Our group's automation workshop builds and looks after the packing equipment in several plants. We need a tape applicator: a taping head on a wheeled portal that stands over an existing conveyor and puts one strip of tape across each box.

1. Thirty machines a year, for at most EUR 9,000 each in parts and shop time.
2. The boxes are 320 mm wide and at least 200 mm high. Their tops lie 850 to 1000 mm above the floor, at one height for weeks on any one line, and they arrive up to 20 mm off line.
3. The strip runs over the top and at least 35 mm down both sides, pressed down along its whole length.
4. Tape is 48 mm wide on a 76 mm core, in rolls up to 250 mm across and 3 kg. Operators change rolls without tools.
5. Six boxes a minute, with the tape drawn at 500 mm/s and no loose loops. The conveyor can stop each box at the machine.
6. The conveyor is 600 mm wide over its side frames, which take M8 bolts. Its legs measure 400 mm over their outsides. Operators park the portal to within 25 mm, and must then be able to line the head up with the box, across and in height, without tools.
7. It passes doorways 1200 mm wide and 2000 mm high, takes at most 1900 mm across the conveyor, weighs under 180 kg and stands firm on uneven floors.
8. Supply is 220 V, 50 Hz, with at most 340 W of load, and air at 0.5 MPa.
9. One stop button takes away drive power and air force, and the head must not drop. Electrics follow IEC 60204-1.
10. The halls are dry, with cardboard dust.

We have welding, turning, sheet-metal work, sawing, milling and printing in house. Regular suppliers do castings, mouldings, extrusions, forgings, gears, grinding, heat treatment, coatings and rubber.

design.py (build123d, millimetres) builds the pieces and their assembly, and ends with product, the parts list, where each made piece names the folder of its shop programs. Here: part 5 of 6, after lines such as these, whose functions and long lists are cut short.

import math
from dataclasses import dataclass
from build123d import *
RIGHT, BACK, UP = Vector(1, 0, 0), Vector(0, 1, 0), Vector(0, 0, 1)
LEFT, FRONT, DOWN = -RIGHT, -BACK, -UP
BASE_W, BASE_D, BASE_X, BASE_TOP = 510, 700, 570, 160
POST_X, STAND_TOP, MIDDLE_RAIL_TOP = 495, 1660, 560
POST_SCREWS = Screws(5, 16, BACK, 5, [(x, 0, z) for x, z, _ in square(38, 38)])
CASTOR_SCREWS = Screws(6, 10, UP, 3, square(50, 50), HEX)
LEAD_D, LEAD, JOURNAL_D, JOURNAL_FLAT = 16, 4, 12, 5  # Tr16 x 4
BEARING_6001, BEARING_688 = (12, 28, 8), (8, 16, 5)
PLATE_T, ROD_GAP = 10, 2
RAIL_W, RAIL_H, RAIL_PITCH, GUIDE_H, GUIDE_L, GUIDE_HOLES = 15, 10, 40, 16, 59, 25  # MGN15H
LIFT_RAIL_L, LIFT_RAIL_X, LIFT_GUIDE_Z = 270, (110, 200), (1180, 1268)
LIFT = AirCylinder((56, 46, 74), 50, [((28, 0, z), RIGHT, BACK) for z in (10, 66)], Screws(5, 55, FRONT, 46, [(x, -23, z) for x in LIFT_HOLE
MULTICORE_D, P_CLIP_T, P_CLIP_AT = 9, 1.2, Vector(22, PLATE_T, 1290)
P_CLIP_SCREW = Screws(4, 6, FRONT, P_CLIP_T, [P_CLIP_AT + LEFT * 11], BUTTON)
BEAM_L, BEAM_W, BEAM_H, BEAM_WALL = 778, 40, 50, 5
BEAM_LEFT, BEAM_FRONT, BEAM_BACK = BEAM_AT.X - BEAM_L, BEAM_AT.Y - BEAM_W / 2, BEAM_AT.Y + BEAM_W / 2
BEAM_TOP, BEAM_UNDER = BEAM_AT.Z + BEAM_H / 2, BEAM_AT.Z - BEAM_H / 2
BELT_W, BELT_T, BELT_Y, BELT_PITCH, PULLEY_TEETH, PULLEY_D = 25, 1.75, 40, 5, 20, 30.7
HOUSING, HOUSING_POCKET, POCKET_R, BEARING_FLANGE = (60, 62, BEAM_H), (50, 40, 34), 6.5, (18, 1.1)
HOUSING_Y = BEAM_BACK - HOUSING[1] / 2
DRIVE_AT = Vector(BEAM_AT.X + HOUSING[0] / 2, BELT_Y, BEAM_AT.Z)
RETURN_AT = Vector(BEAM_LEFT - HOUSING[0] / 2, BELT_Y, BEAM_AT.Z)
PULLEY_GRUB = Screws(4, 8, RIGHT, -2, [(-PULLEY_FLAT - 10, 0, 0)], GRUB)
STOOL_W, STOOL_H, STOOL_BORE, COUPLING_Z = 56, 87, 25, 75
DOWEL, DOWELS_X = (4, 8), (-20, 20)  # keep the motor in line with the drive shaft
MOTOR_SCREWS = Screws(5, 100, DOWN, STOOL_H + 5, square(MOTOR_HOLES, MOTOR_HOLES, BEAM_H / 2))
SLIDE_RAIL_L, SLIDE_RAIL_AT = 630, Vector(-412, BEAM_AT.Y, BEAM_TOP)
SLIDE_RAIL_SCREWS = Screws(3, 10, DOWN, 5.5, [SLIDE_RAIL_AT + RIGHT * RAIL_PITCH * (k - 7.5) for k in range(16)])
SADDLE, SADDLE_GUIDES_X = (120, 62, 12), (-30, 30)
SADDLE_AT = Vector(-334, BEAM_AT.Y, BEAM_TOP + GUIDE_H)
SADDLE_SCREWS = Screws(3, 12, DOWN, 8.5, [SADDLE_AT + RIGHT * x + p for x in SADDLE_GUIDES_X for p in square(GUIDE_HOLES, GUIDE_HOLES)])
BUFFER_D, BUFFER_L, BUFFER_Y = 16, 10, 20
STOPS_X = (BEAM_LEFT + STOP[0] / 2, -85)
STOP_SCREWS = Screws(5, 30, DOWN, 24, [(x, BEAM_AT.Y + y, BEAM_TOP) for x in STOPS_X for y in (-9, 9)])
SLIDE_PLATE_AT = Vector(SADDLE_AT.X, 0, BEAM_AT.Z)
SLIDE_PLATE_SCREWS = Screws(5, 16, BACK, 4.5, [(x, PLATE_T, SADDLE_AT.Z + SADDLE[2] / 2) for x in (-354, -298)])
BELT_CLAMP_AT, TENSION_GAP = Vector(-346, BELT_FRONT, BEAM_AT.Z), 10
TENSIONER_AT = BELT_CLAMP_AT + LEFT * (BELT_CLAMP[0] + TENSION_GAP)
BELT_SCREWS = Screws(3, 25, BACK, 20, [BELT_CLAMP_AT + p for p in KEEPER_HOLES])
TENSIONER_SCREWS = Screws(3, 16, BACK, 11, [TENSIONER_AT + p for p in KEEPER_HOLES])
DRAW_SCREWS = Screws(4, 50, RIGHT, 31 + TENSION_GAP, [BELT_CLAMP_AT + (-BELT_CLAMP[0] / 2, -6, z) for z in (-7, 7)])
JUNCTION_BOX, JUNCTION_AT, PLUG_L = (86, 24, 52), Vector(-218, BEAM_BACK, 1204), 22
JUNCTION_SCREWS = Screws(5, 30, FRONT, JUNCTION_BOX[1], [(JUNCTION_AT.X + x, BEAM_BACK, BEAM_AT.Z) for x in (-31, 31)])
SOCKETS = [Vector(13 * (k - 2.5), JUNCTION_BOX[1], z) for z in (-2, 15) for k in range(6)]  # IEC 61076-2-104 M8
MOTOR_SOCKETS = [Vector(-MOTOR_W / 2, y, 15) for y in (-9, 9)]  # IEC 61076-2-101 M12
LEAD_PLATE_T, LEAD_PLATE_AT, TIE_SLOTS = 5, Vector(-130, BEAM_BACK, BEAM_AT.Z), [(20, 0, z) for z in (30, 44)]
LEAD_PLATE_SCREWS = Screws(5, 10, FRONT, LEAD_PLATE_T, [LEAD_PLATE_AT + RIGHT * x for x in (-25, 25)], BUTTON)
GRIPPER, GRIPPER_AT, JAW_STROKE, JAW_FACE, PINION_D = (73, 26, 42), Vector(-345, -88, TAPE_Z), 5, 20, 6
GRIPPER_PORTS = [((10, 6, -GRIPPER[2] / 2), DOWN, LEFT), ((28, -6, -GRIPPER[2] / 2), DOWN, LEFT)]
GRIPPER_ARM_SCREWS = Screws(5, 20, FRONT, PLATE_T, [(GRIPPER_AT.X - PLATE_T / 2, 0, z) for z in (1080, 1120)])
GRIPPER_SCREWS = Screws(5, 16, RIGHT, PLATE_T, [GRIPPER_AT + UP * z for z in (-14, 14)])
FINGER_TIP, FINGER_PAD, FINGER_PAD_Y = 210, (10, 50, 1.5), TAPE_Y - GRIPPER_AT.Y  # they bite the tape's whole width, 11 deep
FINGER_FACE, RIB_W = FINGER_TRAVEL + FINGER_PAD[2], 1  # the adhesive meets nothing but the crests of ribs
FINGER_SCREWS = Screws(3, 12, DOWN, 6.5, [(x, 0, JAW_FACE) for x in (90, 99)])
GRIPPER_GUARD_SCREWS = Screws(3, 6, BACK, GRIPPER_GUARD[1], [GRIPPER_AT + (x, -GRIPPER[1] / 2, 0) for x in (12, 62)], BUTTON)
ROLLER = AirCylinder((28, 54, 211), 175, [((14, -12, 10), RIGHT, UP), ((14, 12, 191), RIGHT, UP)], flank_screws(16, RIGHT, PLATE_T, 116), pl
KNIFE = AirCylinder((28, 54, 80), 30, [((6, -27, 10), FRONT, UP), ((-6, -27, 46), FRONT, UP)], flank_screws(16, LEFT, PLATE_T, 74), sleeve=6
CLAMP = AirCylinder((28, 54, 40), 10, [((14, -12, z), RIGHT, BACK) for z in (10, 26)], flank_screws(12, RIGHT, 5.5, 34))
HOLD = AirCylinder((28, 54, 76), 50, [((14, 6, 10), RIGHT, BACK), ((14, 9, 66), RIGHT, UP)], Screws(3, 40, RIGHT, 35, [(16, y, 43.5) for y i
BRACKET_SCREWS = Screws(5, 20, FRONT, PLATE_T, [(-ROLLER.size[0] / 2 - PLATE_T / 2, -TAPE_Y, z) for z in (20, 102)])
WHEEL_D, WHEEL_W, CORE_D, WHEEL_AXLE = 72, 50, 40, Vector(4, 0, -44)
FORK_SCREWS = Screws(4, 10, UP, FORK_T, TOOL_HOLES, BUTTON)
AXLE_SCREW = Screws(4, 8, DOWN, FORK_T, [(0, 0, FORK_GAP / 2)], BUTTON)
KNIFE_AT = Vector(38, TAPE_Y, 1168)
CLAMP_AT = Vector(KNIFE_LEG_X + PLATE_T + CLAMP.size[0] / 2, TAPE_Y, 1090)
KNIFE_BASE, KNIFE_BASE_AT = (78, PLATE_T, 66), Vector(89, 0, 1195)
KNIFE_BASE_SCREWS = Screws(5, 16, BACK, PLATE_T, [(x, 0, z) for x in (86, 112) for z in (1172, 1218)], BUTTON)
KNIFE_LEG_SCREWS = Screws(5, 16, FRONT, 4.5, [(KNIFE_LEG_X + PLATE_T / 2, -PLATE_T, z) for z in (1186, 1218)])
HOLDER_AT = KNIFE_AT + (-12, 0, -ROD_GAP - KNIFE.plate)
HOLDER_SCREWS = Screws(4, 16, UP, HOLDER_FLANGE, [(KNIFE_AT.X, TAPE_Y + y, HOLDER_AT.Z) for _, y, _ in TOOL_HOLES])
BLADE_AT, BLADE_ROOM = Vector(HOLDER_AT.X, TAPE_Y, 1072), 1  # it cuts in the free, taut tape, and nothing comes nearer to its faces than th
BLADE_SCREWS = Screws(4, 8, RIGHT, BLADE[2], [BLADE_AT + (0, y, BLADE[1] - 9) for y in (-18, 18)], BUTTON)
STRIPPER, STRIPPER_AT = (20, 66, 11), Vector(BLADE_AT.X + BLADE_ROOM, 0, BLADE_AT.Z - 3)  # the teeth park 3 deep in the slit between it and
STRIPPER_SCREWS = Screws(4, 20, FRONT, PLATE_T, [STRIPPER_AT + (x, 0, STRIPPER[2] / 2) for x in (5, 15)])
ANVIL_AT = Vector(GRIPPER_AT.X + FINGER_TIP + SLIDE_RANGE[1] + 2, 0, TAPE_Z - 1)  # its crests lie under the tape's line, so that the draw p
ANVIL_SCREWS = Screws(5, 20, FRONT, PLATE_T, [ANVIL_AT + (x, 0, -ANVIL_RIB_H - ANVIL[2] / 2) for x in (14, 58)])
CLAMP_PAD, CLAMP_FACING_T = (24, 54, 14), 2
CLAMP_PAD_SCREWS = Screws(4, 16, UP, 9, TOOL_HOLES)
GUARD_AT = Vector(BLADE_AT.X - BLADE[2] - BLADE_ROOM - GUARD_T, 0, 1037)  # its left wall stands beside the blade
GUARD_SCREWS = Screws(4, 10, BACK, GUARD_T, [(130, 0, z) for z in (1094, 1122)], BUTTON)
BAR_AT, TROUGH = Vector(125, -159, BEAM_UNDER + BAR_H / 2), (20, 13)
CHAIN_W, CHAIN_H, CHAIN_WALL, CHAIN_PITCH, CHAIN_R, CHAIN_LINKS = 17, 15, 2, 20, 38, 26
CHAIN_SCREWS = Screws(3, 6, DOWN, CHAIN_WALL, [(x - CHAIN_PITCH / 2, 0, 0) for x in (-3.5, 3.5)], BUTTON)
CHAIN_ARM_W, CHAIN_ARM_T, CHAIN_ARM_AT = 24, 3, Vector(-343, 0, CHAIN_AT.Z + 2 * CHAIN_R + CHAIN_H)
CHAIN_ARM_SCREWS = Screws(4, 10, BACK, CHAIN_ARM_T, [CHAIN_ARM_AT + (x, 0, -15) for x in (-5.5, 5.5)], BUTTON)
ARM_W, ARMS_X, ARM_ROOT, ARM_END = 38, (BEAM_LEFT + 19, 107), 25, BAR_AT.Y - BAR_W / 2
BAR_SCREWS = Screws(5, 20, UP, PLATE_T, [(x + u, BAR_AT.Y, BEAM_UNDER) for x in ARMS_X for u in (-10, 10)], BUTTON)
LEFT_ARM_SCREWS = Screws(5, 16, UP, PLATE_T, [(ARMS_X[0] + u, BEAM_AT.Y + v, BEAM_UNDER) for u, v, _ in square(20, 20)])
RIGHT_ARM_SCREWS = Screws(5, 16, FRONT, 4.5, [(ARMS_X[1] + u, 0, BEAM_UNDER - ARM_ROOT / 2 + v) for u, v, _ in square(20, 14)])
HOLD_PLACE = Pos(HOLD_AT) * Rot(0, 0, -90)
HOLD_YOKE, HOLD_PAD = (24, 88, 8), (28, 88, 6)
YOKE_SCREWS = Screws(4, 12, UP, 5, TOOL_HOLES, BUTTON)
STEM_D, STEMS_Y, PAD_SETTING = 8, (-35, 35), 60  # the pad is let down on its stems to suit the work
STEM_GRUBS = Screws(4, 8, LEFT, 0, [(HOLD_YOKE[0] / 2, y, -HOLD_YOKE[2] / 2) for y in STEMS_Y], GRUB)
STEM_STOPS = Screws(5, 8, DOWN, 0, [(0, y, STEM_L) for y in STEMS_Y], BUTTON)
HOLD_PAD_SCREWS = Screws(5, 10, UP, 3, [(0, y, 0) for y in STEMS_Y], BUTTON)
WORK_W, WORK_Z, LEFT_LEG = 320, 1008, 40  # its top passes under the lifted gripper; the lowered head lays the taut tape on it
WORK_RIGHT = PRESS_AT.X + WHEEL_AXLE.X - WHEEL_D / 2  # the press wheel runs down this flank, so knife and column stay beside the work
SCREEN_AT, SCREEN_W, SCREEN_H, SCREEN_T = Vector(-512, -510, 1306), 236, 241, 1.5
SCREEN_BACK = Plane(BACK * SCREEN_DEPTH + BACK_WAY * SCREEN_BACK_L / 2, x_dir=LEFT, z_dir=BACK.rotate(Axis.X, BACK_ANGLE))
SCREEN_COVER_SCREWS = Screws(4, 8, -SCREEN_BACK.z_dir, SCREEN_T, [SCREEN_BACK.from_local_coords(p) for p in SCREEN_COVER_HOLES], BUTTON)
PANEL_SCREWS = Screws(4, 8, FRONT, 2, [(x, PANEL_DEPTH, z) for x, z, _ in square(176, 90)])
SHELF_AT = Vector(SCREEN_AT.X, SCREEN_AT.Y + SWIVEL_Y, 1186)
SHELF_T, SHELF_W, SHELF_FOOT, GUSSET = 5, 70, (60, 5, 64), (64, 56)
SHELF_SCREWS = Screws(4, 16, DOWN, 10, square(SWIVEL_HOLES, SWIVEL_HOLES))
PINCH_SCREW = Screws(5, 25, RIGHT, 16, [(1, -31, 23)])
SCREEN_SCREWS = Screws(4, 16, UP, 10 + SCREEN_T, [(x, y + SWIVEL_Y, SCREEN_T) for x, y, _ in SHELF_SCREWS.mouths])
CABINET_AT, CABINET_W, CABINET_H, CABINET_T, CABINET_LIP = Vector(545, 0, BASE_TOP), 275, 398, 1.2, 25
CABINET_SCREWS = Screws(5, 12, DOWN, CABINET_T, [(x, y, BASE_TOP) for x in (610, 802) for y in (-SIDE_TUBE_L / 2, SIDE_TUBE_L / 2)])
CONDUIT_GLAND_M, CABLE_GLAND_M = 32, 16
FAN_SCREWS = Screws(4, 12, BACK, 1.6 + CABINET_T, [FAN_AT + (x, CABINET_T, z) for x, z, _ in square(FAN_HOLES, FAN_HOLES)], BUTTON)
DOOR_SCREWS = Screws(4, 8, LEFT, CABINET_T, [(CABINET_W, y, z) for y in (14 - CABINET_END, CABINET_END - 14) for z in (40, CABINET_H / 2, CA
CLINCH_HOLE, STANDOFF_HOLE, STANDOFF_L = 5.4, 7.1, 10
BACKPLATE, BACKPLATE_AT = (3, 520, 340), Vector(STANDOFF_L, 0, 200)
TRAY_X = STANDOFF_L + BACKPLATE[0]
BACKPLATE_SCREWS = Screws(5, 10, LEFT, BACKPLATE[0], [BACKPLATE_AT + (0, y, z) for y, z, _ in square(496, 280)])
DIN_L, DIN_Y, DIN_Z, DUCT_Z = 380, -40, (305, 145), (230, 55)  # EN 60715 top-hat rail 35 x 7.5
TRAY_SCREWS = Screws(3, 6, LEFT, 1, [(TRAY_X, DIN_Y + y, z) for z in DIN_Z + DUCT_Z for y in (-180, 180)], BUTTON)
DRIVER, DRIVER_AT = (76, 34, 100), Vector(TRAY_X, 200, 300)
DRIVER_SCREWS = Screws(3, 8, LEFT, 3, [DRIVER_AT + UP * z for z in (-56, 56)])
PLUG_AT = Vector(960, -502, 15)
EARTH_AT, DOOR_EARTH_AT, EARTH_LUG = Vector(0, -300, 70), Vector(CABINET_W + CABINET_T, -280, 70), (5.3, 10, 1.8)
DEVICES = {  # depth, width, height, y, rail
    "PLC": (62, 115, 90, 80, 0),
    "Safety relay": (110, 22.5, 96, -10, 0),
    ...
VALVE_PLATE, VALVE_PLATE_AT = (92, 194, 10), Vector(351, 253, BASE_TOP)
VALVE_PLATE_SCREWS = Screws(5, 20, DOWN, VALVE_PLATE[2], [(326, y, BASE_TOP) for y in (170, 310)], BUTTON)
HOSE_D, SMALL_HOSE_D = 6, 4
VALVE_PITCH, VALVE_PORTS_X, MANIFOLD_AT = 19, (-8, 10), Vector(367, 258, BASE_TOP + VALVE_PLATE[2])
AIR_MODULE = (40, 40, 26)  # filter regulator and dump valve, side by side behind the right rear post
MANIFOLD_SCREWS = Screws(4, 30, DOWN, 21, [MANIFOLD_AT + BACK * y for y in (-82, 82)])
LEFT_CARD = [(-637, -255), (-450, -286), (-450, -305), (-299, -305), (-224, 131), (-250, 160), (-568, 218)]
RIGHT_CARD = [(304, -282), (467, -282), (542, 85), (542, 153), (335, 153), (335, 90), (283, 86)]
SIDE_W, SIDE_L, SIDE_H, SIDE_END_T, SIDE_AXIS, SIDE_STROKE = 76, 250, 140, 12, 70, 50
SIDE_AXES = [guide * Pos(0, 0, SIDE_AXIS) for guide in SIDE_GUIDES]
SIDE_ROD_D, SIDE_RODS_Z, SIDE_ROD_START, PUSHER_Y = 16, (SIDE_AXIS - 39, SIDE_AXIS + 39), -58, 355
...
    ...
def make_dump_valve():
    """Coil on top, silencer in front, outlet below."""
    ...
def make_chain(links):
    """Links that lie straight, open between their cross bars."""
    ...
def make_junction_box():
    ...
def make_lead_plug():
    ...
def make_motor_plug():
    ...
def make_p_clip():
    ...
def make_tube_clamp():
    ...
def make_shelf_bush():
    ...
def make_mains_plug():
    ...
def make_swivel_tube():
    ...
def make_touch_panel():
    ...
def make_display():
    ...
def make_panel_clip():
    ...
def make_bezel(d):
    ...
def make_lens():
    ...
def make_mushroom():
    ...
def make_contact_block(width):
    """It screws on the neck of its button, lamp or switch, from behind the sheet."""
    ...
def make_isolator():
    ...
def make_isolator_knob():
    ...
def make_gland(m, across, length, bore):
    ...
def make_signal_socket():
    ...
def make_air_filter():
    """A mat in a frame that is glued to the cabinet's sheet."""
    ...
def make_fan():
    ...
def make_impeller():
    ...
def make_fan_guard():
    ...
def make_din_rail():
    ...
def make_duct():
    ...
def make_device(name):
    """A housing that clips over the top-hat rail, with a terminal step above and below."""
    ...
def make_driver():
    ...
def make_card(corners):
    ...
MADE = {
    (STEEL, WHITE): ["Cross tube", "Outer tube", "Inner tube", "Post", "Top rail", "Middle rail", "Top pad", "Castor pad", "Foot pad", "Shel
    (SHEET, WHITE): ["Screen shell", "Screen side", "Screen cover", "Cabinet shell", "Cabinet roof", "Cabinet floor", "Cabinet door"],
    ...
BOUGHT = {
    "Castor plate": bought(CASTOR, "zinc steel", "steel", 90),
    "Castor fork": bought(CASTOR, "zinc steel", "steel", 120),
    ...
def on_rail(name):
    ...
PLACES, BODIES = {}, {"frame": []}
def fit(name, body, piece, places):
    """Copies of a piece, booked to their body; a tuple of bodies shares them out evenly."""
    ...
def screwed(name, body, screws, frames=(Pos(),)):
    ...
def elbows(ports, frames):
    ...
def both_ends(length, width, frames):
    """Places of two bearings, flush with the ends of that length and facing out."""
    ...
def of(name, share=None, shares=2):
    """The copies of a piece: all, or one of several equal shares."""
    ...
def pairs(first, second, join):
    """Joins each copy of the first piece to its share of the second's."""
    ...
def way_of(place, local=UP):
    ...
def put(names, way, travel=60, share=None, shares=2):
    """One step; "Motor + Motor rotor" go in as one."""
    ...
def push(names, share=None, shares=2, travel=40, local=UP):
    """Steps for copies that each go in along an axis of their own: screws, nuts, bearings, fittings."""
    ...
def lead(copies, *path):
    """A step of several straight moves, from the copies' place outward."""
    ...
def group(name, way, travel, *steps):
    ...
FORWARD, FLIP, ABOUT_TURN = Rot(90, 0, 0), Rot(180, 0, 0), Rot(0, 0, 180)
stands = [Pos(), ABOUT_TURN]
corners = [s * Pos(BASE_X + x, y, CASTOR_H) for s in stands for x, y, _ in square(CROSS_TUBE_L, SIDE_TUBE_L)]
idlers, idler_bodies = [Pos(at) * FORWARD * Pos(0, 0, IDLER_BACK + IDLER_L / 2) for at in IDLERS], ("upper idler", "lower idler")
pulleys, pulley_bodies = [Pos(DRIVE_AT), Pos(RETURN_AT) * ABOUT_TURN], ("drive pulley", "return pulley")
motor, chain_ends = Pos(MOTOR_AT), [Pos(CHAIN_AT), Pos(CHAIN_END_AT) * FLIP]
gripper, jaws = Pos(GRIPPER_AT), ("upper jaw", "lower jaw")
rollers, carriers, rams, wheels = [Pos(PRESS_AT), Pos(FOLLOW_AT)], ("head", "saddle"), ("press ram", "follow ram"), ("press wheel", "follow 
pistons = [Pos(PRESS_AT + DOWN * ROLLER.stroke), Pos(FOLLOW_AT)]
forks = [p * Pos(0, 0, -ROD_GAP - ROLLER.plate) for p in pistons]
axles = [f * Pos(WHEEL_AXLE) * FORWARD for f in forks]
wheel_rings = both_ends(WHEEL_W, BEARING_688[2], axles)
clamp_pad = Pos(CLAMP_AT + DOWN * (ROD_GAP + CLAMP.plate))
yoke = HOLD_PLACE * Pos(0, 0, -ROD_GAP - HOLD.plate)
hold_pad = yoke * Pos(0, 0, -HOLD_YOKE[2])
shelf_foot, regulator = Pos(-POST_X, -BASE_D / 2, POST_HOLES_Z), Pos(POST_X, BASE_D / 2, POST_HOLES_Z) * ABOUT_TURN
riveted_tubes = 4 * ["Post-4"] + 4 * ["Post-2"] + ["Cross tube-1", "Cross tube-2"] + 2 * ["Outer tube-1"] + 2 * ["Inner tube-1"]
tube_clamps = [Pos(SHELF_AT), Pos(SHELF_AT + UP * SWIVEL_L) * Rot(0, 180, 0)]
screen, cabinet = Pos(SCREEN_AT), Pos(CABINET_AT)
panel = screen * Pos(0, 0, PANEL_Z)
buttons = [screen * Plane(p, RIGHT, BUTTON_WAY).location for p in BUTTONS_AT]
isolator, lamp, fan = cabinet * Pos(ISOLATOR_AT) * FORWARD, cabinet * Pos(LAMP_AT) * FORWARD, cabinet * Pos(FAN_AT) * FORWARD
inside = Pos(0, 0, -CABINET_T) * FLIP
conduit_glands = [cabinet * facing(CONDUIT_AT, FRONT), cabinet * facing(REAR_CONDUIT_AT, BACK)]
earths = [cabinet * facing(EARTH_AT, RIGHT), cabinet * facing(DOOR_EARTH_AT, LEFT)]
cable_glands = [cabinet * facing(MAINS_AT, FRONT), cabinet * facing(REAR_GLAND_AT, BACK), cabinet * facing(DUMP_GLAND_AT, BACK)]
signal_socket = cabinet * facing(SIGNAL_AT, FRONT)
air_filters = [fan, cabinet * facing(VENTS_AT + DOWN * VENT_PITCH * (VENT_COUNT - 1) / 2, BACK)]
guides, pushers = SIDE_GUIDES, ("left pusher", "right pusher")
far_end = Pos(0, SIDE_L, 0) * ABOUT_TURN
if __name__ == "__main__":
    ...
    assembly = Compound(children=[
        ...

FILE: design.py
        *screwed("Pulley set screw", pulley_bodies, PULLEY_GRUB, pulleys),  # Pulley set screw
        *fit("Pulley clip", pulley_bodies, make_e_clip(), both_ends(HOUSING[2], 0, pulleys)),  # Pulley clip
        *fit("Belt", "head", make_belt(), [Pos((DRIVE_AT + RETURN_AT) / 2)]),  # Belt
        *fit("Coupling", "drive pulley", make_coupling(), [Pos(DRIVE_AT + UP * COUPLING_Z)]),  # Coupling
        *fit("Motor stool", "head", make_motor_stool(), [Pos(DRIVE_AT + UP * BEAM_H / 2)]),  # Motor stool
        *fit("Dowel", "head", make_dowel(), [Pos(DRIVE_AT + (x, 0, (HOUSING[2] - DOWEL[1]) / 2)) for x in DOWELS_X]),  # Dowel
        *fit("Motor", "head", make_motor(), [motor]),  # Motor
        *fit("Motor rotor", "drive pulley", make_motor_rotor(), [motor]),  # Motor rotor
        *screwed("Motor screw", "head", MOTOR_SCREWS, [Pos(DRIVE_AT)]),  # Motor screw
        *fit("Motor plug", "head", make_motor_plug(), [motor * Plane(p, UP, LEFT).location for p in MOTOR_SOCKETS]),  # Motor plug
        *fit("Slide rail", "head", make_rail(SLIDE_RAIL_L), [Pos(SLIDE_RAIL_AT)]),  # Slide rail
        *screwed("Slide rail screw", "head", SLIDE_RAIL_SCREWS),  # Slide rail screw
        *fit("Stop block", "head", make_stop_block(), [Pos(x, HOUSING_Y, BEAM_TOP) for x in STOPS_X]),  # Stop block
        *screwed("Stop screw", "head", STOP_SCREWS),  # Stop screw
        *fit("Junction box", "head", make_junction_box(), [Pos(JUNCTION_AT)]),  # Junction box
        *screwed("Junction screw", "head", JUNCTION_SCREWS),  # Junction screw
        *fit("Lead plug", "head", make_lead_plug(), [facing(JUNCTION_AT + p, BACK) for p in SOCKETS]),  # Lead plug
        *fit("Lead plate", "head", make_lead_plate(), [Pos(LEAD_PLATE_AT)]),  # Lead plate
        *screwed("Lead plate screw", "head", LEAD_PLATE_SCREWS),  # Lead plate screw
        *fit("P-clip", "head", make_p_clip(), [Pos(P_CLIP_AT)]),  # P-clip
        *screwed("P-clip screw", "head", P_CLIP_SCREW),  # P-clip screw
        *fit("Slide runner", "saddle", make_rail_block(), [Pos(SADDLE_AT + (x, 0, -GUIDE_H)) for x in SADDLE_GUIDES_X]),  # Slide runner
        *fit("Saddle", "saddle", make_saddle(), [Pos(SADDLE_AT)]),  # Saddle
        *screwed("Saddle screw", "saddle", SADDLE_SCREWS),  # Saddle screw
        *fit("Buffer", "saddle", make_buffer(), [facing(way * SADDLE[0] / 2 + (SADDLE_AT.X, BUFFER_Y, SADDLE_AT.Z + SADDLE[2] / 2), way) for way in (LEFT, RIGHT)]),  # Buffer
        *fit("Chain arm", "saddle", make_chain_arm(), [Pos(CHAIN_ARM_AT)]),  # Chain arm
        *screwed("Chain arm screw", "saddle", CHAIN_ARM_SCREWS),  # Chain arm screw
        *fit("Slide plate", "saddle", make_slide_plate(), [Pos(SLIDE_PLATE_AT)]),  # Slide plate
        *screwed("Slide plate screw", "saddle", SLIDE_PLATE_SCREWS),  # Slide plate screw
        *fit("Belt clamp", "saddle", make_belt_clamp(), [Pos(BELT_CLAMP_AT)]),  # Belt clamp
        *fit("Belt tensioner", "saddle", make_belt_tensioner(), [Pos(TENSIONER_AT)]),  # Belt tensioner
        *fit("Belt keeper", "saddle", make_belt_keeper(), [Pos(at + BACK * BELT_T) for at in (BELT_CLAMP_AT, TENSIONER_AT)]),  # Belt keeper
        *screwed("Tensioner screw", "saddle", TENSIONER_SCREWS),  # Tensioner screw
        *screwed("Draw screw", "saddle", DRAW_SCREWS),  # Draw screw
        *fit("Draw nut", "saddle", make_nut(DRAW_SCREWS.m, 7, 3.2), [facing(p + LEFT * TENSION_GAP, RIGHT) for p in DRAW_SCREWS.mouths]),  # Draw nut
        *screwed("Belt screw", "saddle", BELT_SCREWS),  # Belt screw
        *fit("Gripper arm", "saddle", make_gripper_arm(), [gripper]),  # Gripper arm
        *screwed("Gripper arm screw", "saddle", GRIPPER_ARM_SCREWS),  # Gripper arm screw
        *fit("Gripper", "saddle", make_gripper(), [gripper]),  # Gripper
        *screwed("Gripper screw", "saddle", GRIPPER_SCREWS),  # Gripper screw
        *fit("Gripper elbow", "saddle", make_elbow(SMALL_HOSE_D), elbows(GRIPPER_PORTS, [gripper])),  # Gripper elbow
        *fit("Gripper guard", "saddle", make_gripper_guard(), [gripper * Pos(0, -GRIPPER[1] / 2, 0)]),  # Gripper guard
        *screwed("Gripper guard screw", "saddle", GRIPPER_GUARD_SCREWS),  # Gripper guard screw
        *fit("Upper jaw", "upper jaw", make_jaw(), [gripper]),  # Upper jaw
        *fit("Lower jaw", "lower jaw", make_jaw(), [gripper * FLIP]),  # Lower jaw
        *fit("Jaw pinion", "jaw pinion", make_jaw_pinion(), [gripper]),  # Jaw pinion
        *fit("Upper finger", "upper jaw", make_upper_finger(), [gripper]),  # Upper finger

        *fit("Finger pad", "upper jaw", make_finger_pad(), [gripper * Pos(FINGER_TIP, FINGER_PAD_Y, FINGER_FACE)]),  # Finger pad
        *fit("Lower finger", "lower jaw", make_lower_finger(), [gripper]),  # Lower finger
        *screwed("Finger screw", jaws, FINGER_SCREWS, [gripper, gripper * FLIP]),  # Finger screw
        *fit("Press bracket", "head", make_press_bracket(), rollers[:1]),  # Press bracket
        *fit("Follow bracket", "saddle", make_follow_bracket(), rollers[1:]),  # Follow bracket
        *screwed("Bracket screw", carriers, BRACKET_SCREWS, rollers),  # Bracket screw
        *fit("Roller cylinder", carriers, make_cylinder(ROLLER), rollers),  # Roller cylinder
        *screwed("Roller cylinder screw", carriers, ROLLER.screws, rollers),  # Roller cylinder screw
        *fit("Roller elbow", carriers, make_elbow(HOSE_D), elbows(ROLLER.ports, rollers)),  # Roller elbow
        *fit("Roller piston", rams, make_piston(ROLLER), pistons),  # Roller piston
        *fit("Fork", rams, make_fork(), forks),  # Fork
        *screwed("Fork screw", rams, FORK_SCREWS, forks),  # Fork screw
        *fit("Wheel axle", rams, make_wheel_axle(), axles),  # Wheel axle
        *screwed("Axle screw", rams, AXLE_SCREW, [a * turn for a in axles for turn in (Pos(), FLIP)]),  # Axle screw
        *fit("Wheel inner ring", rams, make_inner_ring(BEARING_688), wheel_rings),  # Wheel inner ring
        *fit("Wheel outer ring", wheels, make_outer_ring(BEARING_688), wheel_rings),  # Wheel outer ring
        *fit("Wheel core", wheels, make_wheel_core(), axles),  # Wheel core
        *fit("Tyre", wheels, make_tyre(), axles),  # Tyre
        *fit("Knife base", "head", make_knife_base(), [Pos(KNIFE_BASE_AT)]),  # Knife base
        *screwed("Knife base screw", "head", KNIFE_BASE_SCREWS),  # Knife base screw
        *fit("Knife leg", "head", make_knife_leg(), [Pos(KNIFE_AT)]),  # Knife leg
        *screwed("Knife leg screw", "head", KNIFE_LEG_SCREWS),  # Knife leg screw
        *fit("Knife cylinder", "head", make_cylinder(KNIFE), [Pos(KNIFE_AT)]),  # Knife cylinder
        *screwed("Knife cylinder screw", "head", KNIFE.screws, [Pos(KNIFE_AT)]),  # Knife cylinder screw
        *fit("Knife elbow", "head", make_elbow(SMALL_HOSE_D), elbows(KNIFE.ports, [Pos(KNIFE_AT)])),  # Knife elbow
        *fit("Knife piston", "knife", make_piston(KNIFE), [Pos(KNIFE_AT)]),  # Knife piston
        *fit("Blade holder", "knife", make_blade_holder(), [Pos(HOLDER_AT)]),  # Blade holder
        *screwed("Holder screw", "knife", HOLDER_SCREWS),  # Holder screw
        *fit("Blade", "knife", make_blade(), [Plane(BLADE_AT, FRONT, LEFT).location]),  # Blade
        *screwed("Blade screw", "knife", BLADE_SCREWS),  # Blade screw
        *fit("Stripper", "head", make_stripper(), [Pos(STRIPPER_AT)]),  # Stripper
        *screwed("Stripper screw", "head", STRIPPER_SCREWS),  # Stripper screw
        *fit("Anvil", "head", make_anvil(), [Pos(ANVIL_AT)]),  # Anvil
        *screwed("Anvil screw", "head", ANVIL_SCREWS),  # Anvil screw
        *fit("Clamp cylinder", "head", make_cylinder(CLAMP), [Pos(CLAMP_AT)]),  # Clamp cylinder
        *screwed("Clamp cylinder screw", "head", CLAMP.screws, [Pos(CLAMP_AT)]),  # Clamp cylinder screw
        *fit("Clamp elbow", "head", make_elbow(SMALL_HOSE_D), elbows(CLAMP.ports, [Pos(CLAMP_AT)])),  # Clamp elbow
        *fit("Clamp piston", "clamp", make_piston(CLAMP), [Pos(CLAMP_AT)]),  # Clamp piston
        *fit("Clamp pad", "clamp", make_clamp_pad(), [clamp_pad]),  # Clamp pad
        *fit("Clamp facing", "clamp", make_clamp_facing(), [clamp_pad * Pos(0, 0, -CLAMP_PAD[2])]),  # Clamp facing
        *screwed("Clamp pad screw", "clamp", CLAMP_PAD_SCREWS, [clamp_pad]),  # Clamp pad screw
        *fit("Knife guard", "head", make_knife_guard(), [Pos(GUARD_AT)]),  # Knife guard
        *screwed("Guard screw", "head", GUARD_SCREWS),  # Guard screw
        *fit("Left arm", "head", make_left_arm(), [Pos(ARMS_X[0], BEAM_BACK, BEAM_UNDER)]),  # Left arm
        *screwed("Left arm screw", "head", LEFT_ARM_SCREWS),  # Left arm screw
        *fit("Right arm", "head", make_right_arm(), [Pos(ARMS_X[1], 0, BEAM_UNDER)]),  # Right arm
        *screwed("Right arm screw", "head", RIGHT_ARM_SCREWS),  # Right arm screw
        *fit("Front bar", "head", make_front_bar(), [Pos(BAR_AT)]),  # Front bar
        *screwed("Bar screw", "head", BAR_SCREWS),  # Bar screw
        *fit("Drag chain", "head", make_chain(CHAIN_LINKS), chain_ends[:1]),  # Drag chain
        *fit("Chain end", "saddle", make_chain(1), chain_ends[1:]),  # Chain end
        *screwed("Chain screw", carriers, CHAIN_SCREWS, chain_ends),  # Chain screw
        *fit("Hold guard", "head", make_hold_guard(), [HOLD_PLACE]),  # Hold guard
        *fit("Hold cylinder", "head", make_cylinder(HOLD, bolted_through=True), [HOLD_PLACE]),  # Hold cylinder
        *screwed("Hold cylinder screw", "head", HOLD.screws, [HOLD_PLACE]),  # Hold cylinder screw
        *fit("Slot nut", "head", make_slot_nut(), [HOLD_PLACE * Pos(p) for p in HOLD.screws.mouths]),  # Slot nut
        *fit("Hold elbow", "head", make_elbow(SMALL_HOSE_D), elbows(HOLD.ports, [HOLD_PLACE])),  # Hold elbow
        *fit("Hold piston", "hold-down", make_piston(HOLD), [HOLD_PLACE]),  # Hold piston
        *fit("Hold yoke", "hold-down", make_hold_yoke(), [yoke]),  # Hold yoke
        *screwed("Yoke screw", "hold-down", YOKE_SCREWS, [yoke]),  # Yoke screw
        *screwed("Stem set screw", "hold-down", STEM_GRUBS, [yoke]),  # Stem set screw
        *fit("Hold stem", "hold pad", make_hold_stem(), [hold_pad * Pos(0, y, 0) for y in STEMS_Y]),  # Hold stem
        *screwed("Stem stop screw", "hold pad", STEM_STOPS, [hold_pad]),  # Stem stop screw
        *fit("Hold pad", "hold pad", make_hold_pad(), [hold_pad]),  # Hold pad
        *screwed("Hold pad screw", "hold pad", HOLD_PAD_SCREWS, [hold_pad]),  # Hold pad screw
        *fit("Shelf foot", "frame", make_shelf_foot(), [shelf_foot]),  # Shelf foot
        *fit("Shelf", "frame", make_shelf(), [Pos(SHELF_AT)]),  # Shelf
        *fit("Shelf gusset", "frame", make_shelf_gusset(), [Pos(-POST_X, -BASE_D / 2 - SHELF_FOOT[1], SHELF_AT.Z - SHELF_T)]),  # Shelf gusset
        *fit("Shelf bush", "frame", make_shelf_bush(), [Pos(SHELF_AT + DOWN * SHELF_T)]),  # Shelf bush
        *fit("Regulator", "frame", make_regulator(), [regulator]),  # Regulator
        *fit("Dump valve", "frame", make_dump_valve(), [regulator * Pos(-AIR_MODULE[0], -AIR_MODULE[1], 0)]),  # Dump valve
        *screwed("Post screw", "frame", POST_SCREWS, [shelf_foot, regulator]),  # Post screw
        *fit("Tube clamp", "frame", make_tube_clamp(), tube_clamps),  # Tube clamp
        *screwed("Pinch screw", "frame", PINCH_SCREW, tube_clamps),  # Pinch screw
        *screwed("Shelf screw", "frame", SHELF_SCREWS, [Pos(SHELF_AT)]),  # Shelf screw
        *fit("Swivel tube", "frame", make_swivel_tube(), [Pos(SHELF_AT)]),  # Swivel tube
        *fit("Screen shell", "frame", make_screen_shell(), [screen]),  # Screen shell
        *fit("Screen side", "frame", make_screen_side(), [screen * Pos(x, 0, 0) for x in (-SCREEN_W / 2, SCREEN_W / 2 - SCREEN_T)]),  # Screen side
        *screwed("Screen screw", "frame", SCREEN_SCREWS, [screen]),  # Screen screw
        *fit("Screen nut", "frame", make_nut(4, 7, 3.2), [screen * Pos(p) for p in SCREEN_SCREWS.mouths]),  # Screen nut
        *fit("Screen cover", "frame", make_screen_cover(), [screen * SCREEN_BACK.location]),  # Screen cover
        *fit("Cover nut", "frame", make_clinch_nut(), [screen * facing(p + SCREEN_COVER_SCREWS.way * SCREEN_T, SCREEN_COVER_SCREWS.way) for p in SCREEN_COVER_SCREWS.mouths]),  # Cover nut
        *screwed("Screen cover screw", "frame", SCREEN_COVER_SCREWS, [screen]),  # Screen cover screw
        *fit("Touch panel", "frame", make_touch_panel(), [panel]),  # Touch panel
        *fit("Display", "frame", make_display(), [panel]),  # Display
        *fit("Panel clip", "frame", make_panel_clip(), [panel * Pos(p) * Rot(0, 180 * (p[0] < 0), 0) for p in PANEL_SCREWS.mouths]),  # Panel clip
        *screwed("Panel screw", "frame", PANEL_SCREWS, [panel]),  # Panel screw
        *fit("Start button", "frame", make_bezel(29), buttons[:1]),  # Start button
        *fit("Start cap", "frame", make_lens(), buttons[:1]),  # Start cap
        *fit("Stop button", "frame", make_bezel(32), buttons[1:]),  # Stop button
        *fit("Stop mushroom", "frame", make_mushroom(), buttons[1:]),  # Stop mushroom
        *fit("Start contacts", "frame", make_contact_block(30), [buttons[0] * Pos(0, 0, -SCREEN_T)]),  # Start contacts
        *fit("Stop contacts", "frame", make_contact_block(30), [buttons[1] * Pos(0, 0, -SCREEN_T)]),  # Stop contacts
        *fit("Cabinet shell", "frame", make_cabinet_shell(), [cabinet]),  # Cabinet shell
        *fit("Cabinet floor", "frame", make_cabinet_floor(), [cabinet]),  # Cabinet floor
        *fit("Cabinet roof", "frame", make_cabinet_roof(), [cabinet * Pos(0, 0, CABINET_H) * FLIP]),  # Cabinet roof
        *screwed("Cabinet screw", "frame", CABINET_SCREWS),  # Cabinet screw
        *fit("Cabinet door", "frame", make_cabinet_door(), [cabinet * Pos(CABINET_W, 0, CABINET_H / 2)]),  # Cabinet door
        *fit("Door nut", "frame", make_clinch_nut(), [cabinet * facing(LEFT * CABINET_T + p, LEFT) for p in DOOR_SCREWS.mouths]),  # Door nut
        *screwed("Door screw", "frame", DOOR_SCREWS, [cabinet]),  # Door screw
        *fit("Standoff", "frame", make_ring(5, STANDOFF_HOLE, STANDOFF_L), [cabinet * facing(p + LEFT * STANDOFF_L, RIGHT) for p in BACKPLATE_SCREWS.mouths]),  # Standoff
        *fit("Earth stud", "frame", make_earth_stud(), earths),  # Earth stud
        *fit("Earth lug", "frame", make_ring(*EARTH_LUG), [e * Pos(0, 0, CABINET_T) for e in earths]),  # Earth lug
        *fit("Earth nut", "frame", make_nut(5, 8, 4.7), [e * Pos(0, 0, CABINET_T + EARTH_LUG[2]) for e in earths]),  # Earth nut
        *fit("Backplate", "frame", make_backplate(), [cabinet * Pos(BACKPLATE_AT)]),  # Backplate
        *screwed("Backplate screw", "frame", BACKPLATE_SCREWS, [cabinet]),  # Backplate screw
        *fit("DIN rail", "frame", make_din_rail(), [cabinet * Pos(TRAY_X, DIN_Y, z) for z in DIN_Z]),  # DIN rail
        *fit("Duct", "frame", make_duct(), [cabinet * Pos(TRAY_X, DIN_Y, z) for z in DUCT_Z]),  # Duct
        *screwed("Tray screw", "frame", TRAY_SCREWS, [cabinet]),  # Tray screw
        *fit("PLC", "frame", make_device("PLC"), [Pos(on_rail("PLC"))]),  # PLC
        *fit("Safety relay", "frame", make_device("Safety relay"), [Pos(on_rail("Safety relay"))]),  # Safety relay
        *fit("Contactor", "frame", make_device("Contactor"), [Pos(on_rail("Contactor"))]),  # Contactor
        *fit("Terminal strip", "frame", make_device("Terminal strip"), [Pos(on_rail("Terminal strip"))]),  # Terminal strip
        *fit("Breaker", "frame", make_device("Breaker"), [Pos(on_rail("Breaker"))]),  # Breaker
        *fit("Mains filter", "frame", make_device("Mains filter"), [Pos(on_rail("Mains filter"))]),  # Mains filter
        *fit("Control supply", "frame", make_device("Control supply"), [Pos(on_rail("Control supply"))]),  # Control supply
        *fit("Motor supply", "frame", make_device("Motor supply"), [Pos(on_rail("Motor supply"))]),  # Motor supply
        *fit("Driver", "frame", make_driver(), [cabinet * Pos(DRIVER_AT)]),  # Driver
        *screwed("Driver screw", "frame", DRIVER_SCREWS, [cabinet]),  # Driver screw
        *fit("Isolator", "frame", make_isolator(), [isolator]),  # Isolator
        *fit("Isolator knob", "frame", make_isolator_knob(), [isolator]),  # Isolator knob
        *fit("Isolator contacts", "frame", make_contact_block(48), [isolator * Pos(0, 0, -CABINET_T)]),  # Isolator contacts
        *fit("Lamp", "frame", make_bezel(30), [lamp]),  # Lamp
        *fit("Lamp lens", "frame", make_lens(), [lamp]),  # Lamp lens
        *fit("Lamp holder", "frame", make_contact_block(30), [lamp * Pos(0, 0, -CABINET_T)]),  # Lamp holder
        *fit("Fan", "frame", make_fan(), [fan * inside]),  # Fan
        *fit("Impeller", "frame", make_impeller(), [fan * inside]),  # Impeller
        *fit("Fan guard", "frame", make_fan_guard(), [fan]),  # Fan guard
        *screwed("Fan screw", "frame", FAN_SCREWS, [cabinet]),  # Fan screw
        *fit("Air filter", "frame", make_air_filter(), air_filters),  # Air filter
        *fit("Conduit gland", "frame", make_gland(CONDUIT_GLAND_M, 35, 28, 25.5), conduit_glands),  # Conduit gland
        *fit("Conduit nut", "frame", make_nut(CONDUIT_GLAND_M, 38, 6), [g * inside for g in conduit_glands]),  # Conduit nut
        *fit("Cable gland", "frame", make_gland(CABLE_GLAND_M, 19, 25, 9), cable_glands),  # Cable gland
        *fit("Signal socket", "frame", make_signal_socket(), [signal_socket]),  # Signal socket
        *fit("Cable nut", "frame", make_nut(CABLE_GLAND_M, 22, 5), [g * inside for g in (*cable_glands, signal_socket)]),  # Cable nut
        *fit("Mains plug", "frame", make_mains_plug(), [Pos(PLUG_AT)]),  # Mains plug
        *fit("Valve plate", "frame", make_valve_plate(), [Pos(VALVE_PLATE_AT)]),  # Valve plate
        *screwed("Valve plate screw", "frame", VALVE_PLATE_SCREWS),  # Valve plate screw
        *fit("Manifold", "frame", make_manifold(), [Pos(MANIFOLD_AT)]),  # Manifold
        *screwed("Manifold screw", "frame", MANIFOLD_SCREWS),  # Manifold screw
        *fit("Left card", "frame", make_card(LEFT_CARD), [Pos(*LEFT_CARD[0], BASE_TOP)]),  # Left card
        *fit("Right card", "frame", make_card(RIGHT_CARD), [Pos(*RIGHT_CARD[0], BASE_TOP)]),  # Right card
        *fit("Cylinder plate", "frame", make_cylinder_plate(), guides),  # Cylinder plate
        *fit("Bush plate", "frame", make_bush_plate(), [g * far_end for g in guides]),  # Bush plate
        *fit("Deck", "frame", make_deck(), [g * Pos(0, SIDE_L / 2, z) for g in guides for z in (DECK_T, SIDE_H)]),  # Deck
        *screwed("Deck screw", "frame", DECK_SCREWS, [g * end for g in guides for end in (Pos(), far_end)]),  # Deck screw
        *fit("Ball bush", "frame", make_ball_bush(), [g * Pos(0, 0, z) for g in guides for z in SIDE_RODS_Z]),  # Ball bush
        *screwed("Ball bush screw", "frame", BALL_BUSH_SCREWS, guides),  # Ball bush screw
        *fit("Plain bush", "frame", make_plain_bush(), [g * facing((0, SIDE_L, z), FRONT) for g in guides for z in SIDE_RODS_Z]),  # Plain bush
        *fit("Guide top", "frame", make_guide_top(), [g * Pos(0, 0, SIDE_H) for g in guides]),  # Guide top
        *screwed("Guide top screw", "frame", SIDE_TOP_SCREWS, guides),  # Guide top screw
        *fit("Guide mount", "frame", make_guide_mount(), [g * Pos(0, SIDE_TOP[1], SIDE_H) for g in guides]),  # Guide mount
        *screwed("Mount screw", "frame", MOUNT_SCREWS, guides),  # Mount screw
        *fit("Guide rib", "frame", make_guide_rib(), [g * Pos(RIB_AT) for g in guides]),  # Guide rib
        *screwed("Rib screw", "frame", RIB_SCREWS, guides),  # Rib screw
        *fit("Side cylinder", "frame", make_side_cylinder(), SIDE_AXES),  # Side cylinder
        *fit("Side elbow", "frame", make_elbow(HOSE_D), elbows(SIDE_PORTS, SIDE_AXES)),  # Side elbow
        *fit("Side piston", pushers, make_side_piston(), SIDE_AXES),  # Side piston
        *fit("Crosshead", pushers, make_crosshead(), [g * Pos(0, CROSSHEAD_Y, 0) for g in SIDE_AXES]),  # Crosshead
        *screwed("Crosshead screw", pushers, CROSSHEAD_SCREW, guides),  # Crosshead screw
        *screwed("Crosshead set screw", pushers, CROSSHEAD_GRUBS, guides),  # Crosshead set screw
        *fit("Guide rod", pushers, make_guide_rod(), [g * facing((0, SIDE_ROD_START, z), BACK) for g in guides for z in SIDE_RODS_Z]),  # Guide rod
        *fit("Pusher", pushers, make_pusher(), [g * Pos(0, PUSHER_Y, 0) for g in SIDE_AXES]),  # Pusher
        *screwed("Pusher screw", pushers, PUSHER_SCREWS, guides),  # Pusher screw
        *fit("Pusher nose", pushers, make_pusher_nose(), [g * Pos(NOSE_X, PUSHER_Y + PLATE_T + NOSE_FLAT, 0) for g in SIDE_AXES]),  # Pusher nose
        *screwed("Nose screw", pushers, NOSE_SCREWS, guides),  # Nose screw
    ])

    def stand_steps(k):
        out, front = way_of(stands[k], RIGHT), way_of(stands[k], FRONT)
        steps = [put("Cross tube", front, 100, 2 * k, 4), put("Outer tube", out, 100, k), put("Inner tube", -out, 100, k), put("Cross tube", -front, 100, 2 * k + 1, 4),
                 put("Castor pad", DOWN, 40, k), put("Foot pad", DOWN, 40, k), put("Post", UP, 60, k), put("Middle rail", out, 400, k), put("Top rail", UP, 100, k), put("Top pad", UP, 40, k)]
        for n in range(4 * k, 4 * k + 4):
            steps += [put("Castor plate + Castor fork + Castor wheel", DOWN, 120, n, 8),
                      group(f"foot {n + 1}", DOWN, 140, put("Foot + Foot sole", UP, 60, n, 8), put("Foot nut", UP, 60, n, 8))]
        bolts = zip(of("Castor screw"), PLACES["Castor screw"], [c for c in corners for _ in CASTOR_SCREWS.mouths])
        return steps + [lead([bolt], DOWN * (CASTOR_SCREWS.length + 0.5), (at.position - pad.position + UP * CASTOR_SCREWS.grip) * 1.5, DOWN * 100) for bolt, at, pad in bolts if bolt in of("Castor screw", k)]

    def rail_screw_steps(name, runners, covered, aside, way):
        """The blocks are pushed along the rail to reach the screws beneath them."""
        hidden = [copy for copy, place in zip(of(name), PLACES[name]) if covered(place.position)]
        return [{"put": [copy for copy in of(name) if copy not in hidden], "from": way, "travel": 40},
                {"put": hidden, "from": way, "travel": 40, "aside": {copy: aside for copy in of(runners)}}]

    def wheel_steps(k):
        return group(rams[k], FRONT, 200,
                     put("Roller cylinder + Roller piston", UP, 60, k), push("Roller elbow", k), put("Fork", DOWN, 60, k), push("Fork screw", k, travel=70),
                     group(wheels[k], DOWN, 90, put("Wheel core", UP, 60, k), put("Tyre", FRONT, 60, k), put("Wheel axle", FRONT, 60, k), push("Wheel inner ring + Wheel outer ring", k)),
                     push("Axle screw", k)) + push("Roller cylinder screw", k)

    def housing_steps(k, name, shaft):
        toward = way_of(pulleys[k], LEFT)
        return group(pulley_bodies[k], -toward, 80, put(name, UP), put("Pulley", toward, 70, k), put(shaft, UP, 80), push("Pulley inner ring + Pulley outer ring", k, travel=80),
                     push("Pulley clip", k, local=LEFT), push("Pulley set screw", k))

    def side_guide_steps(k):
        along, across = way_of(guides[k], BACK), way_of(guides[k], RIGHT)
        steps = group(pushers[k], UP, 100,
                      put("Cylinder plate", UP, 60, k), put("Ball bush", -along, 60, k), push("Ball bush screw", k), put("Side cylinder + Side piston", -along, 70, k), push("Side elbow", k),
                      put("Crosshead", along, 40, k), push("Crosshead screw", k), put("Guide rod", along, 160, k), push("Crosshead set screw", k), put("Deck", across, 100, k),
                      push("Deck screw", 2 * k, 4), group(f"bush plate {k + 1}", along, 140, put("Bush plate", UP, 60, k), put("Plain bush", along, 40, k)), push("Deck screw", 2 * k + 1, 4),
                      group(f"pusher {k + 1}", along, 40, put("Pusher", UP, 60, k), put("Pusher nose", along, 40, k), push("Nose screw", k)), push("Pusher screw", k),
                      group(f"guide bracket {k + 1}", UP, 40, put("Guide top", UP, 60, k), put("Guide rib", UP, 40, k), push("Rib screw", k), put("Guide mount", along, 40, k), push("Mount screw", k)),
                      push("Guide top screw", k))
        return [steps[0], {"put": steps[1]["put"], "path": [UP * 20, (RIGHT, LEFT)[k] * 330, FRONT * 900]}]

    column_steps = [
        put("Upright shaft", UP, 60, 1),
        group("lower block", DOWN, 260, put("Lower block", UP), push("Short bush"), put("Height screw + Height nut", DOWN, 700), push("Flange nut screw", 1),
              put("Height collar", UP, 520), push("Height collar screw")),
        group("rail plate", FRONT, 150, put("Rail plate", UP), put("Lift cylinder + Lift piston", BACK), push("Lift cylinder screw", travel=70), push("Lift elbow + Check valve")),
        push("Lower block screw"), group("upper block", UP, 430, put("Upper block", UP), push("Long bush")), push("Upper block screw"),
        put("Lift rail + Lift runner", FRONT, 40, 0), put("Lift rail + Lift runner", FRONT, 40, 1),
        rail_screw_steps("Lift rail screw", "Lift runner", lambda p: any(abs(p.Z - z) < GUIDE_L / 2 + 3 for z in LIFT_GUIDE_Z), UP * 50, FRONT),
        put("Upright shaft", UP, 760, 0), put("Shaft head", UP, 90), push("Height inner ring + Height outer ring", 0), push("Lock nut"),
        group("tie plate", DOWN, 60, put("Tie plate", UP), push("Height inner ring + Height outer ring", 1)), push("Tie screw"),
        put("Crank", DOWN), push("Crank set screw"), put("Crank handle", DOWN), push("Height lock"), put("Conduit stay", BACK), push("Stay screw")]
    cross_steps = [
        put("Carriage plate", UP), push("Shaft head screw"), push("Upright screw"),
        group("cross screw", FRONT, 260, put("Nut bracket", UP), put("Cross screw + Cross nut", RIGHT, 660), push("Flange nut screw", 0)), push("Nut bracket screw"),
        put("Pillow block", FRONT, 100, 0), put("Pillow block", BACK, 100, 1), push("Pillow screw", travel=50), put("Lock block", RIGHT), push("Lock block screw"),
        put("Cross shaft", RIGHT, 1000), push("Cross lock"), put("Cross collar", RIGHT, 100), push("Collar set screw"),
        *[group(f"end block {k + 1}", way, 140, put("End block", UP, 60, k), push("Cross inner ring + Cross outer ring", k)) for k, way in enumerate((RIGHT, LEFT))],
        push("Shaft screw")]
    beam_steps = [
        put("Beam", UP), put("Slide rail + Slide runner", UP),
        rail_screw_steps("Slide rail screw", "Slide runner", lambda p: abs(p.X - SADDLE_AT.X) < SADDLE[0] / 2 + 5, LEFT * 200, UP),
        put("Beam block", UP, 60, 0), put("Beam block", DOWN, 60, 1), push("Beam bolt", travel=130), push("Beam nut"), put("Stop block", UP), push("Stop screw"),
        housing_steps(0, "Drive housing", "Drive shaft"), housing_steps(1, "Return housing", "Return shaft"), [{"put": ["Belt-1"], "in_place": "threaded"}], put("Belt keeper", DOWN, 90, 0),
        put("Strap", BACK), push("Strap screw"), put("Coupling", UP), push("Dowel"), put("Motor stool", UP, 110), put("Motor + Motor rotor", UP), push("Motor screw", travel=210), push("Motor plug"),
        put("Home sensor", FRONT), push("Sensor screw", 0),
        put("Junction box", BACK), push("Junction screw"), push("Lead plug"), put("Lead plate", BACK), push("Lead plate screw"), put("Part sensor", BACK), push("Sensor screw", 1),
        put("Saddle", UP), push("Saddle screw"), push("Buffer"), put("Belt clamp", FRONT),
        group("slide plate", FRONT, 60, put("Slide plate", UP), put("Follow bracket", FRONT), push("Bracket screw", 1), put("Gripper arm", FRONT, 80), push("Gripper arm screw")),
        push("Slide plate screw"), push("Belt screw"), group("tensioner", LEFT, 30, put("Belt tensioner", UP), push("Draw screw", travel=60), push("Draw nut")),
        put("Belt keeper", DOWN, 90, 1), push("Tensioner screw"), put("Left arm", DOWN), push("Left arm screw")]
    head_steps = [
        put("Main plate", UP), put("Lift lug", BACK), push("Lug screw"), put("Reel spindle", FRONT), push("Spindle screw"), put("Idler pin", FRONT, 100), push("Idler screw"),
        put("Anvil", FRONT, 100), push("Anvil screw"), put("Stripper", FRONT, 100), push("Stripper screw"), put("Press bracket", FRONT, 100), push("Bracket screw", 0), put("Right arm", FRONT, 100), push("Right arm screw"),
        put("P-clip", BACK, 80), push("P-clip screw"), group("beam", BACK, 260, *beam_steps), push("Beam block screw")]
    tool_steps = [
        push("Lift runner screw"), push("Lift rod screw", travel=100), wheel_steps(0), wheel_steps(1),
        group("gripper", FRONT, 120, put("Gripper + Upper jaw + Lower jaw + Jaw pinion", UP), put("Upper finger", UP), put("Finger pad", DOWN), put("Lower finger", DOWN), push("Finger screw"), push("Gripper elbow"),
              put("Gripper guard", FRONT), push("Gripper guard screw")), push("Gripper screw"),
        group("knife", FRONT, 220, put("Knife leg", UP), put("Knife base", BACK), push("Knife leg screw"), put("Clamp cylinder + Clamp piston", RIGHT, 90), push("Clamp cylinder screw"),
              push("Clamp elbow"), put("Clamp pad", DOWN), put("Clamp facing", DOWN), push("Clamp pad screw"), put("Knife cylinder + Knife piston", LEFT), push("Knife cylinder screw"), push("Knife elbow"),
              put("Blade holder", LEFT), push("Holder screw", travel=100), put("Blade", LEFT), push("Blade screw")),
        push("Knife base screw"), lead(of("Knife guard"), LEFT * 2, FRONT * 220), push("Guard screw"),
        put("Sensor strip", FRONT, 220), push("Strip screw"), push("Sensor spacer"), put("Tape sensor", FRONT, 220), push("Tape sensor screw"),
        *[group(name, FRONT, 220, put("Idler", UP, 60, k), push("Idler inner ring + Idler outer ring", k)) for k, name in enumerate(idler_bodies)], push("Idler clip", local=LEFT, travel=12),
        group("reel", FRONT, 220, put("Reel hub", UP), push("Reel inner ring + Reel outer ring"), put("Reel flange", BACK), push("Flange screw"), push("Core spring", local=RIGHT), push("Core spring screw")),
        group("drag disc", FRONT, 180, put("Drag disc", UP), put("Felt washer", BACK)), push("Drag spring"), push("Drag nut"),
        group("front bar", FRONT, 120, put("Front bar", UP), put("Slot nut", RIGHT, 320), put("Drag chain", UP), push("Chain screw", 0)), push("Bar screw"),
        group("chain arm", FRONT, 60, put("Chain arm", UP), put("Chain end", DOWN), push("Chain screw", 1)), push("Chain arm screw"),
        group("hold-down", UP, 200, put("Hold cylinder + Hold piston", UP), put("Hold yoke", DOWN), push("Yoke screw"), put("Hold stem", DOWN, 90), push("Stem set screw"),
              push("Stem stop screw"), put("Hold pad", DOWN), push("Hold pad screw")), put("Hold guard", UP, 200), push("Hold cylinder screw", travel=45), push("Hold elbow")]

    cabinet_steps = [
        put("Cabinet shell", UP), lead(of("Door nut"), LEFT * 10, UP * CABINET_H), put("Standoff", LEFT), put("Earth stud", LEFT, 60, 0), put("Cabinet floor", DOWN), put("Cabinet roof", UP),
        push("Earth lug", 0), push("Earth nut", 0),
        group("tray", RIGHT, 320, put("Backplate", UP), put("DIN rail", RIGHT), put("Duct", RIGHT), push("Tray screw", travel=60), put("Driver", RIGHT), push("Driver screw", travel=90),
              *[put(name, RIGHT, 140) for name in DEVICES]), push("Backplate screw"),
        push("Isolator + Isolator knob"), put("Isolator contacts", BACK), push("Lamp + Lamp lens"), put("Lamp holder", BACK), put("Fan + Impeller", BACK), put("Fan guard", FRONT), push("Fan screw"), push("Air filter"),
        push("Conduit gland"), lead(of("Conduit nut")[:1], BACK * 80, RIGHT * 260), lead(of("Conduit nut")[1:], FRONT * 80, RIGHT * 260), push("Cable gland + Signal socket"),
        lead(of("Cable nut")[::3], BACK * 80, RIGHT * 260), [{"put": of("Cable nut")[1:3], "from": FRONT, "travel": 40}]]
    screen_steps = [
        put("Screen shell", UP), lead(of("Cover nut"), SCREEN_COVER_SCREWS.way * 10), put("Screen side", LEFT, 40, 0), put("Screen side", RIGHT, 40, 1), put("Tube clamp", DOWN, 40, 1), push("Screen screw"), push("Screen nut"),
        put("Touch panel + Display", FRONT), put("Panel clip", BACK, 140), push("Panel screw"), push("Start button + Start cap"), push("Stop button + Stop mushroom"),
        push("Start contacts", local=DOWN), push("Stop contacts", local=DOWN), push("Screen cover"), push("Screen cover screw")]

    turns, lock_out = 360 / LEAD, 11 * 360
    pulley_turns = 360 / (PULLEY_TEETH * BELT_PITCH)
    pinion_turns = math.degrees(2 / PINION_D)
    work_left, pad_setting = WORK_RIGHT - WORK_W, 10
    strip_length, past_edge = BLADE_AT.X - work_left + LEFT_LEG, work_left - WHEEL_D / 2 - axles[1].position.X
    wheel_down, hold_down = axles[1].position.Z - WHEEL_D / 2 - WORK_Z, hold_pad.position.Z - HOLD_PAD[2] - pad_setting - LIFT.stroke - WORK_Z
    pieces = {name: {"folder": name.lower().replace(" ", "_"), "material": material, "finish": finish} for (material, finish), names in MADE.items() for name in names}
    pieces["Core spring"]["flexible"] = True
    product = {
        "name": "Gantry tape applicator",
        "yearly": 30,
        "pieces": {**pieces, **BOUGHT},
        "bodies": BODIES,
        "joins": [
            # Screws on carriage, head and side guides are set with medium threadlocker.
            # MIG welds on the stands and the shelf, TIG on cabinet and screen box
            *[[tube, side, "weld"] for k in (0, 1) for tube in of("Cross tube", k) for side in of("Outer tube", k) + of("Inner tube", k)],
            *pairs("Post", "Cross tube", "weld"), *pairs("Post", "Top rail", "weld"), *pairs("Post", "Middle rail", "weld"), *pairs("Top pad", "Top rail", "weld"),
            *[[pad, f"{('Inner', 'Outer')[n % 2]} tube-{n // 2 + 1}", "weld"] for n in range(4) for pad in of("Castor pad", n, 4) + of("Foot pad", n, 4)],
            *pairs("Shelf", "Shelf foot", "weld"), *pairs("Shelf gusset", "Shelf", "weld"), *pairs("Shelf gusset", "Shelf foot", "weld"),
            *pairs("Screen side", "Screen shell", "weld"), *pairs("Cabinet floor", "Cabinet shell", "weld"), *pairs("Cabinet roof", "Cabinet shell", "weld"),
            *[[nut, tube, "crimp"] for nut, tube in zip(of("Rivet nut"), riveted_tubes)],
            *pairs("Shelf bush", "Shelf", "press"),  # it clicks in by barbs
            *[join for name in ("Door nut", "Standoff") for join in pairs(name, "Cabinet shell", "press")], *pairs("Cover nut", "Screen shell", "press"),
            ["Earth stud-1", "Cabinet shell-1", "press"], ["Earth stud-2", "Cabinet door-1", "press"],
            *pairs("Cross outer ring", "End block", "press"), *pairs("Cross inner ring", "Cross screw", "press"), *pairs("Height inner ring", "Height screw", "press"),
            ["Height outer ring-1", "Shaft head-1", "press"], ["Height outer ring-2", "Tie plate-1", "press"],
            *pairs("Long bush", "Upper block", "press"), *pairs("Short bush", "Lower block", "press"), *pairs("Plain bush", "Bush plate", "press"),
            *pairs("Reel outer ring", "Reel hub", "press"), *pairs("Reel inner ring", "Reel spindle", "press"),
            *pairs("Dowel", "Drive housing", "press"),
            *pairs("Idler outer ring", "Idler", "press"), *pairs("Idler inner ring", "Idler pin", "press"),
            *pairs("Wheel outer ring", "Wheel core", "press"), *pairs("Wheel inner ring", "Wheel axle", "press"),
            *[[ring, f"{end} {holder}-1", "press"] for k, end in enumerate(("Drive", "Return")) for side, holder in (("outer", "housing"), ("inner", "shaft")) for ring in of(f"Pulley {side} ring", k)],
            *pairs("Tyre", "Wheel core", "glue"), *pairs("Display", "Touch panel", "glue"), *pairs("Felt washer", "Drag disc", "glue"),
            *pairs("Finger pad", "Upper finger", "glue"), *pairs("Clamp facing", "Clamp pad", "glue"),
            *pairs("Coupling", "Drive shaft", "clamp"), *pairs("Coupling", "Motor rotor", "clamp"), *pairs("Tube clamp", "Swivel tube", "clamp"),
            *[[f"{name}-1", f"DIN rail-{sizes[4] + 1}", "snap"] for name, sizes in DEVICES.items()],
            *pairs("Air filter", "Cabinet shell", "glue"),
            ["Left card-1", "Inner tube-2", "rests"], ["Left card-1", "Cross tube-4", "rests"], ["Right card-1", "Inner tube-1", "rests"], ["Right card-1", "Cross tube-1", "rests"],
            ["Deck-1", "Left card-1", "rests"], ["Deck-3", "Right card-1", "rests"],
        ],
